Network installers need a rack panel that holds 24 snap-in shielded keystone jacks, supplied empty. Each cable is terminated on its jack, clicked in from behind and tied down at the rear, so that its weight and pull spare the termination. The cable screens must reach the rack's earth through one lead.

The panel serves for years in indoor equipment rooms at 5 to 40 °C, sometimes with condensation. Whatever holds the cables must go on and off with all jacks fitted, using one hand tool at most. No edge there may cut hands, cables or ties. It is a middle-priced product, and 30,000 are needed a year.

| Subject | Target or limit |
|---|---|
| Rack, IEC 60297, 19 inch, 1U | Face 482.6 x 43.6 mm; M6 holes 465.1 x 31.75 mm apart; body under 450 mm wide and 44.45 mm high |
| Jacks | Four groups of six, each jack up to 17.2 mm wide |
| Jack interface | Nose 14.5 x 16 mm; latches in an opening 14.7–14.9 x 19.2–19.5 mm with an edge 1.2–1.6 mm thick; its face lies 8.4–9 mm ahead of the catch |
| Plug push | 50 N on any port, giving under 0.5 mm |
| Cables | 24 tie points for ties 3.6 mm wide, at least 110 mm behind the catches |
| Cable load | 50 N down, spread over the tie points: no lasting bend, sinking 5 mm at most |
| Upward push | 50 N at the tie points: stays on |
| Overall depth | 175 mm at most |
| Mass | 0.85 kg at most |
| Earth | M4 point for a ring lug 9 mm across; 0.1 ohm at most from any jack or the cable support |
| Labels | One field per group, at least 90 x 6 mm |
| Fire | Anything combustible except labels rated V-0 |

---

Sizes are in millimetres. x runs from the panel's middle, y back from its face and z up from mid-height.

**1. Fit 24 jacks and their cable support into 450 mm**

Jacks 17.2 wide need a pitch of 17.5, as each has 0.15 of play to either side. Groups at 107.5 add a visible 2.5 between them. The end port lies at x = 205, and its pitch space ends at 213.75. The rack opening ends at 225, so each side has 11.25 for everything that carries the cables. This strip decides much of what follows.

**2. Steel for load and earth, plastic for the face**

A plastic panel would need separate earth parts for 24 jacks. A flat steel panel would leave the jacks' noses 8.4 to 9 proud. I therefore set a steel frame back, its front at y = 14, behind a moulded cover. The jacks' faces then lie 5 to 5.6 deep.

The frame is 1.5 sheet, inside the latch's range, with openings of 14.8 x 19.3. It is stainless 304 because the jacks earth on the cut edges of the openings. On pre-zinced sheet those edges would be bare steel and could rust in condensation.

**3. A channel to take the plug's push**

A flat strip with these openings would bend by tens of millimetres under 50 N. Flanges at top and bottom, reaching y = 30, make a channel with a second moment of about 2,000 mm⁴. At mid-span it gives 50 × 440³ / (48 × 200,000 × 2,000) = 0.22 mm. Local give at the opening adds to this; I estimate 0.33 in all.

**4. Separate ears, with cheeks that run past the frame**

Ears bent from the frame's own blank would save welds, but their side walls would end at the frame. I need a wall behind it to hold the cable support. Each ear is therefore a separate 1.5 stainless angle, whose cheek runs back to y = 30. Two tenons at each end of the frame enter the cheek and are laser welded from outside.

**5. An open cable support**

A tray of 1.5 steel, 440 x 142, would weigh 440 × 142 × 1.5 × 0.0079 = 740 g. With a frame of over 250 g, that breaks the mass limit. Two arms and a tie bar do the job. The tie stems stand about 125 behind the catches.

The bar is 2 mm stainless, 36 wide, with four windows of six T tabs. Beside a window a flat bar has only 21 of width left, a second moment of 14 mm⁴. It would sag 5 × 50 × 437³ / (384 × 200,000 × 14) = 19 mm. I fold the rear edge down into a lip 13 high. The lip and rear strip alone give about 500 mm⁴, hence about 0.5 mm and 41 MPa, against a yield of 215 MPa.

Each stem is 3.8 wide and has 3.7 of straight length for the tie; a 7.6 head keeps the tie on. Cut edges are rounded to R0.3, and those of the lip to R0.4.

**6. Hooks for the weight, screws for the lift**

Each arm hangs on an open-topped seat at the frame's end. Its nose reaches 8.7 down in front of the frame, and its heel presses on the back. Half the load, 25 N, acts 125.4 behind the frame. With 25.7 between sill and heel, each hook pulls 25 × 125.4 / 25.7 = 122 N. That is why the arm is 32 deep at the panel, though 18 is enough at the bar.

The upper tenon lies directly under the sill, so the pull passes straight into the ear. The neck above the hook's slot is 6 x 1.5 and carries 122 × 3.8 / 9 + 122 / 9 = 65 MPa.

Hooks alone would rattle and could be lifted out. An M3 screw in each arm drops into a fork in the cheek and is tightened to 0.8 N m. It clamps with about 0.8 / (0.2 × 0.003) = 1,300 N, and only the friction from this keeps the arm from lifting out. Its toothed washer bonds the arm to earth. Its head ends at x = 224, or 224.75 when undone for removal, inside the rack opening's 225.

A push up at the bar first turns the arm through its play. Then the screw bears on the fork with 25 × 118.9 / 16.17 = 184 N.

**7. Taking the support off past fitted jacks**

The support lifts about 9 and draws back. Each arm's top rises from z = 13 to 22, past the underside of the top flange, so that flange stops short of the arms, at x = ±202, which also leaves room for the earth lug. The arm's inward flange ends at x = 214.5 and clears the widest end jack, pushed fully aside, by 0.75. The earth screw uses the space beyond the top flange, at x = 210, z = 17. A driver reaches it over the jacks and bar.

**8. A cover that never squeezes a jack**

The cover is PC-ABS V0. Each window funnels down to 15 x 16.6 at y = 4.5, just ahead of the jack. Behind that only dividers continue, so the jack can tilt in and out. They leave 0.6 on each side of the nose. At the end port, 20 K of heat (0.24), 0.1% spread in shrinkage (0.2) and screw play (0.1) use about 0.55.

The two middle screws locate the cover, and the four outer ones pass through slots. Notches at the corners let the rack screws bear on steel. A recess under each group takes a label of 101 x 6.6.

**Making, at 30,000 a year**

- Frame, ears and tie bar: progressive dies. Inside bend radii equal the thickness. The long frame and bar are brushed, the ears tumbled.
- Arms: blanked, then flanged in left and right press tools, and tumbled. The flange is short, 5.5, to pass the end jack; this also helps it stretch and shrink round two kinks.
- Welded frame and support: passivated. Only the ears' fronts are painted, to match the cover; contact faces stay bare.
- Cover: a two-plate mould with 0.6° of draft behind the face and no undercuts. The halves meet at the ends of the funnels.
- Labels: self-adhesive polyester, cut on a steel-rule die.
- Bought: six 2.2 x 9.5 thread-forming screws, an M4 x 8 earth screw with toothed washer, and two M3 x 5 hexagon screws with captive toothed washers.

**Assembly**

1. Weld the ears to the frame, and the bar between the arms; passivate both and paint the ears' fronts.
2. Lay the cover on the frame and drive its six screws from behind.
3. Fit the toothed washer and earth screw.
4. Stick on the labels.
5. Start the clamp screws in the arms.
6. The installer hooks in the support and tightens it with a 5.5 spanner.

**Check against the brief**

| Target | Verdict |
|---|---|
| Rack face and holes | Met: 482.6 x 43.6; 465.1 x 31.75 |
| Body | Met: 448 over the clamp screws, 449.5 with them undone; 43.6 high |
| 24 jacks, interface | Met on size: 14.8 x 19.3 in 1.5 steel; see port 24 below |
| Plug push | To be tested; estimate 0.33 mm |
| Tie points | Met: 24, about 125 behind the catches, for 3.6 ties |
| 50 N down | To be tested: about 1 mm of flex, plus 0.3 × 125 / 25 = 1.5 mm of hook play |
| 50 N up | To be tested |
| Depth | Met: 157.4 mm |
| Mass | Met: 0.73 kg |
| Earth | M4 point and lug room met; 0.1 ohm to be tested |
| Label fields | Met: 101 x 6.6 |
| V-0 | To be tested: the grade must hold V-0 at the cover's thinnest wall, 1.0 mm at the tips of the boss ribs |
| Removal with jacks fitted, one tool | Met on clearances; the spanner's swing in a full rack is to be tested |
| Safe edges at the ties | To be tested: the bar's cut edges are brushed to R0.3 and R0.4; the arms are to be tumbled, but the rounding of their edges isn't in the model yet |
| 5 to 40 °C | To be tested: an estimated 0.55 of the 0.6 beside each nose is used, and this rests on the cover's real shrinkage |
| Years with condensation | Not shown: the sheet parts are stainless, but the clamp screws are zinc-plated steel. Their corrosion and earth contact against stainless must be tested in damp, or the screws changed to stainless |
| Cost | Not costed |

Weak spots still open:

- The fork and ear under an upward push are the least certain part of the load path. Their stress under the 184 N must be worked out before release.
- Stress at the round end of the hook's slot may locally reach yield under the cable load, where the brief allows no lasting bend. The local stress has to be calculated; if it does reach yield, the arm needs a deeper neck there.
- The earth collar stands 1.2 ahead of the frame and 2.9 above the opening of port 24. A jack with a taller latch would touch it there. The buyer must say how high the latches of the intended jacks stand; if they reach the collar, it has to move.

design.py (build123d, millimetres) builds the pieces and their assembly, and ends with product, the parts list, where each made piece names the folder of its shop programs. Its other words: bodies: what moves as one, the first standing still; joins: how the copies of a body hold; joints: a tree, each at 0 in the pose drawn; after: joints that move first; holds_by: the pair that keeps a setting, or hand, or load; loose: taken away before the rest moves; stops: copies that meet at the end of a range; order: each copy with the way it comes from, and how far; show: about six seconds of the product at work; stands: false if it is held, hung or bolted down; mounted: what a wall, door or bench holds; carries: the load of its use; yearly: how many are made in a year; spec: the ratings, loads, sizes and flows of such a product; turn: leaves its place by turning; tools: tool points with their payload.

FILE: design.py
"""24-port shielded keystone patch panel, 19 inch, 1U, with its hook-in cable support."""
from math import atan2, cos, degrees, isclose, sin, sqrt

from build123d import *

# Frame, ears, cover, arms and bar are drawn where they sit in service: origin in the middle of the face, y to the rear, z up.

# Rack face: IEC 60297, 19 inch, 1U
WIDTH, HEIGHT, CORNER_R = 482.6, 43.6, 4
RACK_X, RACK_Z = 465.1, 31.75
RACK_SLOT = (9.5, 6.6)

# Ports: keystone
GROUPS, GROUP_PITCH = 4, 107.5
PORTS, PORT_PITCH = 6, 17.5
NOSE_W, NOSE_H = 14.5, 16  # nose of a keystone jack
MOUTH, THROAT = (15.1, 19.8), (NOSE_W + 0.5, NOSE_H + 0.6)
PORT_W, LATCH_H = 14.8, 19.3  # keystone latch opening
LATCH_Z = (LATCH_H - NOSE_H) / 2  # the jack sits on the opening's lower edge, its face in line with the throat
GROUP_X = [(i - (GROUPS - 1) / 2) * GROUP_PITCH for i in range(GROUPS)]
PORT_X = [x + (i - (PORTS - 1) / 2) * PORT_PITCH for x in GROUP_X for i in range(PORTS)]

# Front cover
FACE_T, EDGE_R = 2.5, 0.5  # thickness
FUNNEL_Y = 4.5  # ends just before the jack's face, which lies 8.4 to 9 before its catch
NOTCH_W, NOTCH_H, NOTCH_R = 15.3, 12.3, 6.5
WALL, DRAFT, ROOT_R = 1.8, 0.6, 0.5
SKIRT_W, SKIRT_R = 435, WALL / 2  # length, and radius at the root
BLOCK = ((PORTS - 1) * PORT_PITCH + PORT_W + 2 * WALL, 21.6)  # funnels and dividers of six ports
JACK_ROOM = (NOSE_W + 1.2, 23)  # the frame alone locates the jack; the cover may shrink or grow 0.6 beside it
BOSS_D, PILOT_D, RIB_T, RIB_H = 4.8, 1.9, 1.2, 7.5
SCREW_X, SCREW_Z = PORT_X[-2] - PORT_PITCH / 2, 14.6  # clear of the earth lug
SCREWS = [(x, z) for x in (-SCREW_X, 0, SCREW_X) for z in (-SCREW_Z, SCREW_Z)]

# Labels
LABEL_W, LABEL_H, LABEL_T, LABEL_R, LABEL_Z = 101, 6.6, 0.3, 0.5, -15.3
RECESS_PLAY, RECESS_DEPTH = 0.4, 0.6

# Annealed stainless sheet; frame, ears and bar are bent at an inside radius of one thickness
T, BAR_T = 1.5, 2  # frame, ears and arms; tie bar
PUNCH_R, END_R = 0.8, 2  # least corner of a punch, corners that hands meet
COLLAR_H = 1.2  # tapped collars

# Frame
WEB_Y, FLANGE_Y, TOP_FLANGE_W = 14, 30, 404
RELIEF_W, RELIEF_PAST = 2, 0.8
OPENING_R, SCREW_HOLE, SCREW_SLOT = 0.3, 2.4, 3.4
EARTH, EARTH_D = (210, 17), 4  # past the top flange's end; a driver passes over jacks, cables and bar
SEAT_PLAY, SEAT_R = 1.5, 1.5
TENON_L, TENON_PITCH, TENON_PLAY = 8, 15, 0.3
WEB_BACK = WEB_Y + T
FOLD_Z = HEIGHT / 2 - 2 * T

# Ears and their cheeks
CHEEK_PLAY = 0.1  # the arms spring in or are drawn out to the cheeks, by 0.5 at 10 N
CLAMP_Y, CLAMP_Z = 22, -9.5
FORK_W, FORK_R = 3.8, 1.5
FORK_LOW, FORK_TOP = CLAMP_Z - 0.3, CLAMP_Z + 4  # the hook seats before the screw meets the fork's end
JIG_HOLE = 4

# Fasteners
COVER_SCREW = (2.2, 9.5, 4.2, 1.8)  # shank, length, head, head height
EARTH_SCREW = (EARTH_D, 8, 8, 3.1)
WASHER_D, WASHER_BORE, WASHER_T = 8, 4.3, 0.5
CLAMP_D, CLAMP_L, CLAMP_PITCH, CLAMP_AF, CLAMP_HEAD_H = 3, 5, 0.5, 5.5, 2
CLAMP_WASHER_D, CLAMP_WASHER_T = 6, 0.4
CLAMP_OPEN = 0.75  # undone so far, the screw drops into its fork

# Arms
SUPPORT_W, SUPPORT_L = 440, 147
ARM_TOP = 13  # lifted off its sill, the arm stays within the 1U
ARM_FRONT_H, ARM_REAR_H = 32, 18  # brings the bar up under the cables
ARM_FLANGE, ARM_R = 5.5, 2  # the flange passes beside an end jack 17.5 wide
KINK_FRONT, KINK_REAR, KINK_R = 45, 73.5, 7  # from the heel
HOOK_H, HOOK_NECK, HOOK_NOSE, HOOK_SLOT, HOOK_R = 15, 6, 3.5, 1.8, 1.5
ARM_X = SUPPORT_W / 2
HOOK_PLAY = (HOOK_SLOT - T) / 2
HEEL_Y = WEB_BACK + HOOK_PLAY
TIP_Y = HEEL_Y - HOOK_SLOT - HOOK_NOSE
REAR_Y = TIP_Y + SUPPORT_L
NECK_Z, HOOK_Z = ARM_TOP - HOOK_NECK, ARM_TOP - HOOK_H
SILL_Z = NECK_Z - PUNCH_R + sqrt(PUNCH_R**2 - (PUNCH_R - HOOK_PLAY)**2)  # the slot's round end centres on the sill
SEAT_X, CHEEK_X = ARM_X - T - SEAT_PLAY, ARM_X + CHEEK_PLAY
TENON_Z = [SILL_Z - TENON_L / 2 - TENON_PITCH, SILL_Z - TENON_L / 2]  # the upper tenon lies right under the sill

# Tie bar
BAR_W, BAR_END_H = 36, 8.5
LIP_W, LIP_H, LIP_END_H, LIP_TAPER = 428, 13, 5, 20  # stiffening fold under the rear edge
WINDOW_W, WINDOW_L, WINDOW_R = 98, 15, 2
REAR_STRIP = 6.2  # keeps the windows clear of the lip's bend
TAB_L, HEAD_W, HEAD_L, STEM_W = 9.5, 7.6, 4.2, 3.8
TAB_PITCH, TAB_GAP = 15.6, 21.3
BAR_EDGE_R, LIP_EDGE_R = 0.3, 0.4  # brushed onto the cut edges, which hands, cables and ties meet
BAR_Z = ARM_TOP - ARM_REAR_H + T
BAR_Y, FOLD_Y = REAR_Y - BAR_W, REAR_Y - 2 * BAR_T
WINDOW_Y = REAR_Y - REAR_STRIP - WINDOW_L
TAB_X = sorted(side * (TAB_GAP / 2 + i * TAB_PITCH) for side in (-1, 1) for i in range(PORTS // 2))


def depth(y):
    """The plane at y behind the face; its x and y are the panel's x and z, and it looks to the front."""
    return Plane.XZ.offset(-y)


def bent(points, t):
    """Section of a sheet whose middle runs through the points."""
    with BuildSketch() as section:
        with BuildLine():
            FilletPolyline(*points, radius=t + t / 2)
        trace(line_width=t)
    return section.sketch


def funnel():
    """Mouth of a port, sloping in at top and bottom toward the jack's face."""
    with BuildPart() as mouth:
        with BuildSketch(depth(0)):
            Rectangle(*MOUTH)
        with BuildSketch(depth(FUNNEL_Y)):
            Rectangle(*THROAT)
        loft()
    return mouth.part


def make_front_cover():
    body = WEB_Y - FACE_T
    with BuildPart() as cover:
        with BuildSketch(depth(0)):
            RectangleRounded(WIDTH, HEIGHT, CORNER_R)
        extrude(amount=-FACE_T)
        fillet(cover.faces().sort_by(Axis.Y)[0].edges(), EDGE_R)
        # Skirts, dividers and screw bosses reach back to the frame
        with BuildSketch(depth(FACE_T)):
            with GridLocations(0, HEIGHT - WALL, 1, 2):
                Rectangle(SKIRT_W, WALL)
            with Locations([(x, 0) for x in GROUP_X]):
                Rectangle(*BLOCK)
            with Locations(SCREWS):
                Circle(BOSS_D / 2)
        extrude(amount=body, dir=(0, 1, 0), taper=DRAFT)
        back = cover.faces().filter_by(Axis.Y).sort_by_distance((0, FACE_T, 0))[0]
        fillet([edge for wire in back.inner_wires() for edge in wire.edges()], ROOT_R)
        fillet(back.outer_wire().edges().filter_by_position(Axis.X, -SKIRT_W / 2, SKIRT_W / 2), SKIRT_R)
        # A rib ties each boss to a skirt
        rib = HEIGHT / 2 - WALL / 2 - SCREW_Z
        with BuildSketch(depth(FACE_T)):
            with Locations([(x, z + rib / 2 * z / SCREW_Z) for x, z in SCREWS]):
                Rectangle(RIB_T, rib)
        extrude(amount=RIB_H, dir=(0, 1, 0), taper=DRAFT)
        with BuildSketch(depth(WEB_Y)):
            with Locations(SCREWS):
                Circle(PILOT_D / 2)
        extrude(amount=body, taper=DRAFT, mode=Mode.SUBTRACT)
        # Ports: behind each funnel only the dividers run on, so that the jack's nose, rib and latch swing in and out freely
        with Locations([(x, 0, 0) for x in PORT_X]):
            add(funnel(), mode=Mode.SUBTRACT)
        with BuildSketch(depth(FUNNEL_Y)):
            with Locations([(x, 0) for x in PORT_X]):
                Rectangle(*JACK_ROOM)
        extrude(amount=WEB_Y - FUNNEL_Y, dir=(0, 1, 0), taper=-DRAFT, mode=Mode.SUBTRACT)
        # The corners are notched, so that the M6 rack screws bear on the steel ears
        with BuildSketch(depth(0)):
            with GridLocations(WIDTH, HEIGHT, 2, 2):
                RectangleRounded(2 * NOTCH_W, 2 * NOTCH_H, NOTCH_R)
        extrude(amount=-FACE_T, mode=Mode.SUBTRACT)
        # Label recesses
        with BuildSketch(depth(0)):
            with Locations([(x, LABEL_Z) for x in GROUP_X]):
                RectangleRounded(LABEL_W + RECESS_PLAY, LABEL_H + RECESS_PLAY, LABEL_R)
        extrude(amount=-RECESS_DEPTH, mode=Mode.SUBTRACT)
    return cover.part


def make_label():
    with BuildPart() as label:
        with BuildSketch():
            RectangleRounded(LABEL_W, LABEL_H, LABEL_R)
        extrude(amount=LABEL_T)
    return label.part


def make_frame():
    """A channel that carries the jacks, between the cheeks of the ears"""
    web_y, flange_z = WEB_Y + T / 2, HEIGHT / 2 - T / 2
    with BuildPart() as frame:
        with BuildSketch(Plane.YZ):
            add(bent([(web_y, HEIGHT / 2), (web_y, -flange_z), (FLANGE_Y, -flange_z)], T))
        extrude(amount=CHEEK_X, both=True)
        # The top flange stops short of earth point and arms, with a relief at each end
        with BuildSketch(depth(WEB_Y)), Locations((0, HEIGHT / 2)):
            Rectangle(TOP_FLANGE_W, HEIGHT - 2 * FOLD_Z)
            with GridLocations(TOP_FLANGE_W + RELIEF_W, 0, 2, 1):
                RectangleRounded(RELIEF_W, HEIGHT - 2 * (FOLD_Z - RELIEF_PAST), PUNCH_R)
        extrude(amount=-T, mode=Mode.SUBTRACT)
        with BuildSketch(Plane.YZ):
            add(bent([(web_y, 0), (web_y, flange_z), (FLANGE_Y, flange_z)], T))
        extrude(amount=TOP_FLANGE_W / 2, both=True)
        fillet(frame.edges().filter_by(Axis.Z).group_by(Axis.Y)[-1].group_by(Axis.Z)[-1], END_R)
        # Tenons into the cheeks
        with BuildSketch(depth(WEB_Y)), Locations([(0, z) for z in TENON_Z]):
            Rectangle(2 * (CHEEK_X + T), TENON_L)
        extrude(amount=-T)
        # Earth point: a tapped collar, drawn forward
        with BuildSketch(depth(WEB_Y)), Locations(EARTH):
            Circle((EARTH_D + T) / 2)
        extrude(amount=COLLAR_H)
        with BuildSketch(depth(0)):
            with Locations([(x, LATCH_Z) for x in PORT_X]):
                RectangleRounded(PORT_W, LATCH_H, OPENING_R)  # keystone opening
            # The middle screws locate the cover; slots at the outer ones take up its shrinkage and heat
            with Locations([(x, z) for x, z in SCREWS if x == 0]):
                Circle(SCREW_HOLE / 2)
            with Locations([(x, z) for x, z in SCREWS if x != 0]):
                SlotOverall(SCREW_SLOT, SCREW_HOLE)
            with Locations(EARTH):
                Circle(EARTH_D / 2)
            # Hook seats, open at the top
            with GridLocations(WIDTH, 0, 2, 1), Locations((0, SILL_Z + HEIGHT / 2)):
                RectangleRounded(WIDTH - 2 * SEAT_X, HEIGHT, SEAT_R)
        extrude(amount=-WEB_BACK, mode=Mode.SUBTRACT)
        top_edges = frame.edges().filter_by(Axis.Y).group_by(Axis.Z)[-1]
        fillet([edge for edge in top_edges if abs(abs(edge.center().X) - SEAT_X) < SEAT_PLAY], END_R)
    return frame.part


def make_right_ear():
    """A rack ear, bent back into a cheek outside the arm, which takes the support's moment in its own plane"""
    x, y = CHEEK_X + T / 2, FACE_T + T / 2
    with BuildPart() as ear:
        with BuildSketch():
            add(bent([(x, FLANGE_Y), (x, y), (WIDTH / 2, y)], T))
        extrude(amount=HEIGHT / 2, both=True)
        fillet(ear.edges().filter_by(Axis.Y).group_by(Axis.X)[-1], CORNER_R)
        with BuildSketch(depth(FACE_T)), Locations((RACK_X / 2, 0)):
            Circle(JIG_HOLE / 2)
            with GridLocations(0, RACK_Z, 1, 2):
                SlotOverall(*RACK_SLOT)  # 19 inch rack, M6
        extrude(amount=-T, mode=Mode.SUBTRACT)
        # Mortises for the frame, and a fork, open at the top, for the clamp screw
        with BuildSketch(Plane.YZ.offset(CHEEK_X)):
            with Locations([(WEB_Y + T / 2, z) for z in TENON_Z]):
                RectangleRounded(T + TENON_PLAY, TENON_L + TENON_PLAY, OPENING_R)
            with Locations((CLAMP_Y, HEIGHT / 2)):
                SlotCenterToCenter(HEIGHT - 2 * FORK_LOW, FORK_W, rotation=90)
            with Locations((CLAMP_Y, FORK_TOP)):
                Rectangle(FLANGE_Y, HEIGHT, align=Align.MIN)
        extrude(amount=T, mode=Mode.SUBTRACT)
        corners = ear.edges().filter_by(Axis.X).filter_by_position(Axis.Y, CLAMP_Y - FORK_W, FLANGE_Y + T)
        fillet(corners.filter_by_position(Axis.Z, CLAMP_Z, HEIGHT), FORK_R)
    return ear.part


def mirrored(right):
    with BuildPart() as left:
        add(right)
        mirror(about=Plane.YZ, mode=Mode.REPLACE)
    return left.part


def make_left_ear():
    return mirrored(make_right_ear())


def arm_form(inset, over=10):
    """The room inside the right arm's outer (inset 0) or inner (inset T) face, running over its rim."""
    low, high = ARM_TOP - ARM_FRONT_H, ARM_TOP - ARM_REAR_H
    kinks = [(HEEL_Y + KINK_FRONT, low), (HEEL_Y + KINK_REAR, high)]
    front, rear, top = TIP_Y - over, REAR_Y + over, ARM_TOP + over
    with BuildPart() as form:
        with BuildSketch(Plane.YZ.offset(ARM_X - inset)):
            with BuildLine():
                FilletPolyline((front, low), *kinks, (rear, high), radius=KINK_R)
                Polyline((rear, high), (rear, top), (front, top), (front, low))
            make_face()
            if inset:
                offset(amount=-inset)
        extrude(amount=ARM_FLANGE + over - inset, dir=(-1, 0, 0))
        rim = form.faces().sort_by(Axis.X)[-1].edges()
        fillet(rim.filter_by(lambda edge: edge.bounding_box().max.Z < ARM_TOP), ARM_R + T - inset)
    return form.part


def make_right_arm():
    outer, inner = arm_form(0), arm_form(T)
    nose_y, low = TIP_Y + HOOK_NOSE, -HEIGHT / 2
    with BuildPart() as arm:
        # Side view, with the hook
        with BuildSketch(Plane.YZ.offset(ARM_X)) as side:
            Polygon((HEEL_Y, low), (REAR_Y, low), (REAR_Y, ARM_TOP), (TIP_Y, ARM_TOP),
                    (TIP_Y, HOOK_Z), (nose_y, HOOK_Z), (nose_y, NECK_Z), (HEEL_Y, NECK_Z), align=None)
            for z, radius in (ARM_TOP, END_R), (HOOK_Z, HOOK_R), (NECK_Z, PUNCH_R):
                fillet(side.vertices().filter_by_position(Axis.Y, z, z), radius)
        extrude(amount=ARM_FLANGE, dir=(-1, 0, 0))
        add(outer, mode=Mode.INTERSECT)
        add(inner, mode=Mode.SUBTRACT)
        fillet(arm.edges().filter_by(Axis.Z).group_by(Axis.X)[0], END_R)
        # A tapped collar for the clamp screw
        with BuildSketch(Plane.YZ.offset(ARM_X)), Locations((CLAMP_Y, CLAMP_Z)):
            Circle((CLAMP_D + T) / 2)
        extrude(amount=-T - COLLAR_H)
        with Locations(Plane.YZ.offset(ARM_X)), Locations((CLAMP_Y, CLAMP_Z)):
            Hole(CLAMP_D / 2, T + COLLAR_H)
    return arm.part


def make_left_arm():
    return mirrored(make_right_arm())


def tie_window():
    """A window of the bar with its six T tabs; the origin is the middle of the edge that they stand on."""
    on_edge = (Align.CENTER, Align.MIN)
    with BuildSketch() as window:
        RectangleRounded(WINDOW_W, WINDOW_L, WINDOW_R, align=on_edge)
        with Locations([(x, 0) for x in TAB_X]):
            Rectangle(STEM_W, TAB_L, align=on_edge, mode=Mode.SUBTRACT)
            with Locations((0, TAB_L - HEAD_L)):
                Rectangle(HEAD_W, HEAD_L, align=on_edge, mode=Mode.SUBTRACT)
        fillet([v for v in window.vertices() if abs(v.X) < TAB_X[-1] + HEAD_W / 2 + PUNCH_R / 2], PUNCH_R)
    return window.sketch


def cut_edges(sheet, bend_length):
    """The edges round both faces of the bar's sheet: all that run neither through it nor along a bend."""
    return [edge for edge in sheet.edges() if not isclose(edge.length, BAR_T) and not isclose(edge.length, bend_length)]


def make_tie_bar():
    end_x, end_z = ARM_X - T - BAR_T / 2, BAR_Z + BAR_END_H
    z, lip_y = BAR_Z + BAR_T / 2, REAR_Y - BAR_T / 2
    with BuildPart() as lip:
        with BuildSketch(Plane.YZ):
            add(bent([(WINDOW_Y, z), (lip_y, z), (lip_y, BAR_Z + BAR_T - LIP_H)], BAR_T))
        extrude(amount=LIP_W / 2, both=True)
        # The lip tapers off toward the arms
        corners = lip.edges().filter_by(Axis.Y).group_by(Axis.Z)[0]
        chamfer(corners, LIP_TAPER, LIP_H - LIP_END_H, reference=lip.faces().sort_by(Axis.Z)[0])
        fillet(cut_edges(lip, LIP_W), LIP_EDGE_R)
    with BuildPart() as bar:
        # The ends turn up inside the arms and rest on their flanges; they stop where the lip's bend begins
        with BuildSketch(depth(BAR_Y)):
            add(bent([(-end_x, end_z), (-end_x, z), (end_x, z), (end_x, end_z)], BAR_T))
        extrude(amount=BAR_Y - FOLD_Y)
        fillet(bar.edges().filter_by(Axis.X).group_by(Axis.Z)[-1], END_R)
        fillet(cut_edges(bar, FOLD_Y - BAR_Y), BAR_EDGE_R)
        add(lip)
        with BuildSketch(Plane.XY.offset(BAR_Z)):
            with Locations([(x, WINDOW_Y) for x in GROUP_X]):
                add(tie_window())
        extrude(amount=BAR_T, mode=Mode.SUBTRACT)
        fillet([edge for face in bar.faces() for wire in face.inner_wires() for edge in wire.edges()], BAR_EDGE_R)
    return bar.part


def make_screw(d, length, head_d, head_h):
    """Pan head screw with a cross recess."""
    with BuildPart() as screw:
        Cylinder(head_d / 2, head_h, align=(Align.CENTER, Align.CENTER, Align.MIN))
        fillet(screw.edges().sort_by(Axis.Z)[-1], head_h / 2)
        Cylinder(d / 2, length, align=(Align.CENTER, Align.CENTER, Align.MAX))
        with BuildSketch(Plane.XY.offset(head_h)):
            Rectangle(d, d / 5)
            Rectangle(d / 5, d)
        extrude(amount=-head_h / 2, mode=Mode.SUBTRACT)
    return screw.part


def make_clamp_screw():
    with BuildPart() as screw:
        with BuildSketch():
            Circle(CLAMP_WASHER_D / 2)
        extrude(amount=CLAMP_WASHER_T)
        with BuildSketch(Plane.XY.offset(CLAMP_WASHER_T)):
            RegularPolygon(CLAMP_AF / 2, 6, major_radius=False)
        extrude(amount=CLAMP_HEAD_H)
        Cylinder(CLAMP_D / 2, CLAMP_L - CLAMP_WASHER_T, align=(Align.CENTER, Align.CENTER, Align.MAX))
    return screw.part


def make_toothed_washer():
    with BuildPart() as washer:
        with BuildSketch():
            Circle(WASHER_D / 2)
            Circle(WASHER_BORE / 2, mode=Mode.SUBTRACT)
        extrude(amount=WASHER_T)
    return washer.part


LAID_GAP = 4.5
KINK_Y, KINK_Z = HEEL_Y + KINK_FRONT, ARM_TOP - ARM_FRONT_H
TILT = atan2(BAR_Z + BAR_T - LIP_H - KINK_Z, REAR_Y - KINK_Y)
LIFT, SWING = HEIGHT / 2 + LAID_GAP - HOOK_Z, 90 - degrees(TILT)
PIVOT_Y = (FLANGE_Y - (HOOK_Z - KINK_Z) * cos(TILT) - KINK_Y * sin(TILT)) / (1 - sin(TILT))
FORWARD, REARWARD = (90, 0, 0), (-90, 0, 0)
panel = Location((0, 0, FLANGE_Y), REARWARD)
support = panel * Location((0, PIVOT_Y, HOOK_Z + LIFT), (SWING, 0, 0)) * Location((0, -PIVOT_Y, -HOOK_Z))
clamps = [support * Location((side * (CHEEK_X + T + CLAMP_OPEN), CLAMP_Y, CLAMP_Z), (0, side * 90, 0)) for side in (-1, 1)]

if __name__ == "__main__":
    label, cover_screw, earth_screw = make_label(), make_screw(*COVER_SCREW), make_screw(*EARTH_SCREW)
    clamp_screw = make_clamp_screw()
    assembly = Compound(children=[
        panel * make_frame(),  # Frame-1
        panel * make_left_ear(),  # Left ear-1
        panel * make_right_ear(),  # Right ear-1
        panel * make_front_cover(),  # Front cover-1
        *[panel * Location((x, RECESS_DEPTH, LABEL_Z), FORWARD) * label for x in GROUP_X],  # Label
        *[panel * Location((x, WEB_BACK, z), REARWARD) * cover_screw for x, z in SCREWS],  # Cover screw
        panel * Location((EARTH[0], WEB_BACK, EARTH[1]), REARWARD) * make_toothed_washer(),  # Toothed washer-1
        panel * Location((EARTH[0], WEB_BACK + WASHER_T, EARTH[1]), REARWARD) * earth_screw,  # Earth screw-1
        support * make_tie_bar(),  # Tie bar-1
        support * make_left_arm(),  # Left arm-1
        support * make_right_arm(),  # Right arm-1
        *[place * clamp_screw for place in clamps],  # Clamp screw
    ])

STAINLESS = {"material": "stainless steel 304", "finish": "stainless steel"}
GREY = "#555557"
SUPPORT = ["Tie bar-1", "Left arm-1", "Right arm-1"]
LABELS = [f"Label-{i + 1}" for i in range(GROUPS)]
FRONT, BACK = [0, 0, 1], [0, 0, -1]
HOOKED, TIGHT = {"hook.turn": SWING, "hook.slide": LIFT}, 360 * CLAMP_OPEN / CLAMP_PITCH
PLUG_N, CABLES_N = 50, 50
SILL_N = round(CABLES_N / 2 * (WINDOW_Y + TAB_L / 2 - WEB_BACK) / (SILL_Z - KINK_Z))
product = {
    "name": "24-port shielded keystone patch panel, 19 inch, 1U",
    "yearly": 30000,

    "pieces": {
        "Frame": {"folder": "frame", **STAINLESS},
        # Only the ears' fronts are painted; their backs and cheeks stay bare for the earth path
        "Left ear": {"folder": "left_ear", **STAINLESS, "finish": f"{GREY} paint"},
        "Right ear": {"folder": "right_ear", **STAINLESS, "finish": f"{GREY} paint"},
        "Front cover": {"folder": "front_cover", "material": "PC-ABS V0", "finish": f"{GREY} plastic"},
        "Label": {"folder": "label", "material": "PET", "finish": "white plastic"},
        "Tie bar": {"folder": "tie_bar", **STAINLESS},
        "Left arm": {"folder": "left_arm", **STAINLESS},
        "Right arm": {"folder": "right_arm", **STAINLESS},
        "Cover screw": {"bought": "TAPPING 2.2x9.5"},
        "Earth screw": {"bought": "ISO7045 M4x8"},
        "Toothed washer": {"bought": "serrated lock washer DIN 6798 A M4", "material": "stainless spring steel 301", "finish": "stainless steel"},
        "Clamp screw": {"bought": "hexagon screw M3x5 8.8 with captive toothed washer, DIN 6900-4", "material": "bolt steel 23MnB4", "finish": "zinc steel",
                        "threads": [{"male": True, "d": CLAMP_D, "pitch": CLAMP_PITCH, "from": [0, 0, 0], "to": [0, 0, CLAMP_WASHER_T - CLAMP_L]}]},
    },
    "bodies": {"panel": [], "support": SUPPORT, "left screw": ["Clamp screw-1"], "right screw": ["Clamp screw-2"]},
    "joins": [["Frame-1", "Left ear-1", "weld"], ["Frame-1", "Right ear-1", "weld"],  # laser, from outside: tenons and bottom flange
              ["Tie bar-1", "Left arm-1", "weld"], ["Tie bar-1", "Right arm-1", "weld"],  # laser fillets along the bar's ends
              *[[name, "Front cover-1", "glue"] for name in LABELS]],  # self-adhesive
    # The installer turns the support square to the panel and lowers it: the hooks drop onto their sills, the screws into
    # their forks. A spanner from the rear tightens these to 0.8 Nm, which clamps and bonds the arms to the cheeks; they stay
    # in the arms when undone. Pushed up, each arm bears on the back of its sill and on its screw, and spares the hook's nose.
    "joints": [{"name": "hook", "type": "turn-slide", "on": "panel", "moves": "support", "loose": True,
                "at": [0, HOOK_Z + LIFT, FLANGE_Y - PIVOT_Y], "axis": [0, -1, 0], "about": [-1, 0, 0],
                "range": {"slide": [0, LIFT], "turn": [0, SWING]}, "after": {"hook.turn": SWING},
                "holds_by": ["Clamp screw-2", "Right ear-1"]},
               *[{"name": f"{hand} clamp", "type": "screw", "on": "support", "moves": f"{hand} screw", "at": list(place.position),
                  "axis": [inward, 0, 0], "pitch": CLAMP_PITCH, "range": [0, TIGHT], "after": HOOKED}
                 for hand, inward, place in zip(("left", "right"), (1, -1), clamps)]],
    "stops": [*[{"joint": "hook.slide", "at": LIFT, "between": [arm, "Frame-1"]} for arm in ("Left arm-1", "Right arm-1")],
              {"joint": "left clamp", "at": TIGHT, "between": ["Clamp screw-1", "Left ear-1"]},
              {"joint": "right clamp", "at": TIGHT, "between": ["Clamp screw-2", "Right ear-1"]}],
    "order": [
        {"put": ["Frame-1"]},
        {"put": ["Left ear-1"], "from": [-1, 0, 0], "travel": 20},
        {"put": ["Right ear-1"], "from": [1, 0, 0], "travel": 20},
        {"put": ["Front cover-1"], "from": FRONT, "travel": 30},
        {"put": [f"Cover screw-{i + 1}" for i in range(len(SCREWS))], "from": BACK, "travel": 20},
        {"put": ["Toothed washer-1"], "from": BACK, "travel": 20},
        {"put": ["Earth screw-1"], "from": BACK, "travel": 25},
        {"put": LABELS, "from": FRONT, "travel": 10},
        {"group": "support", "steps": [
            {"put": ["Tie bar-1"]},
            {"put": ["Left arm-1"], "from": [-1, 0, 0], "travel": 30},
            {"put": ["Right arm-1"], "from": [1, 0, 0], "travel": 30},
            {"put": ["Clamp screw-1"], "from": [-1, 0, 0], "travel": 10},
            {"put": ["Clamp screw-2"], "from": [1, 0, 0], "travel": 10}]},
        {"put": ["@support"], "from": [0, 0, 1], "travel": 40},
    ],
    "show": [{"move": {"hook.turn": SWING}, "seconds": 2.5}, {"move": {"hook.slide": LIFT}, "seconds": 2},
             {"move": {"left clamp": TIGHT, "right clamp": TIGHT}, "seconds": 1.5}],
    "carries": [{"on": ["Tie bar-1"], "newtons": CABLES_N}],
    "stands": False,
    "mounted": ["Left ear-1", "Right ear-1"],
    "spec": {
        "size": [WIDTH, None, None], "grams": 730, "watts": 0,
        "mates": [["Right ear-1", "rack 19 1U"], ["Frame-1", "keystone hole"]],
        "swap": {"pull": FRONT, "grip": "Front cover-1", "tools": True},
        "loads": [
            # A plug pushed home presses its jack against the edge of the opening
            {"on": "Frame-1", "newtons": PLUG_N, "way": BACK, "at": [PORT_X[2 * PORTS], LATCH_Z - LATCH_H / 2, FLANGE_Y - WEB_Y]},
            # In service, the cables on the bar pull each hook against its sill
            {"on": "Frame-1", "newtons": SILL_N, "way": BACK, "at": [ARM_X - T / 2, SILL_Z, FLANGE_Y - WEB_Y]}],
    },
}
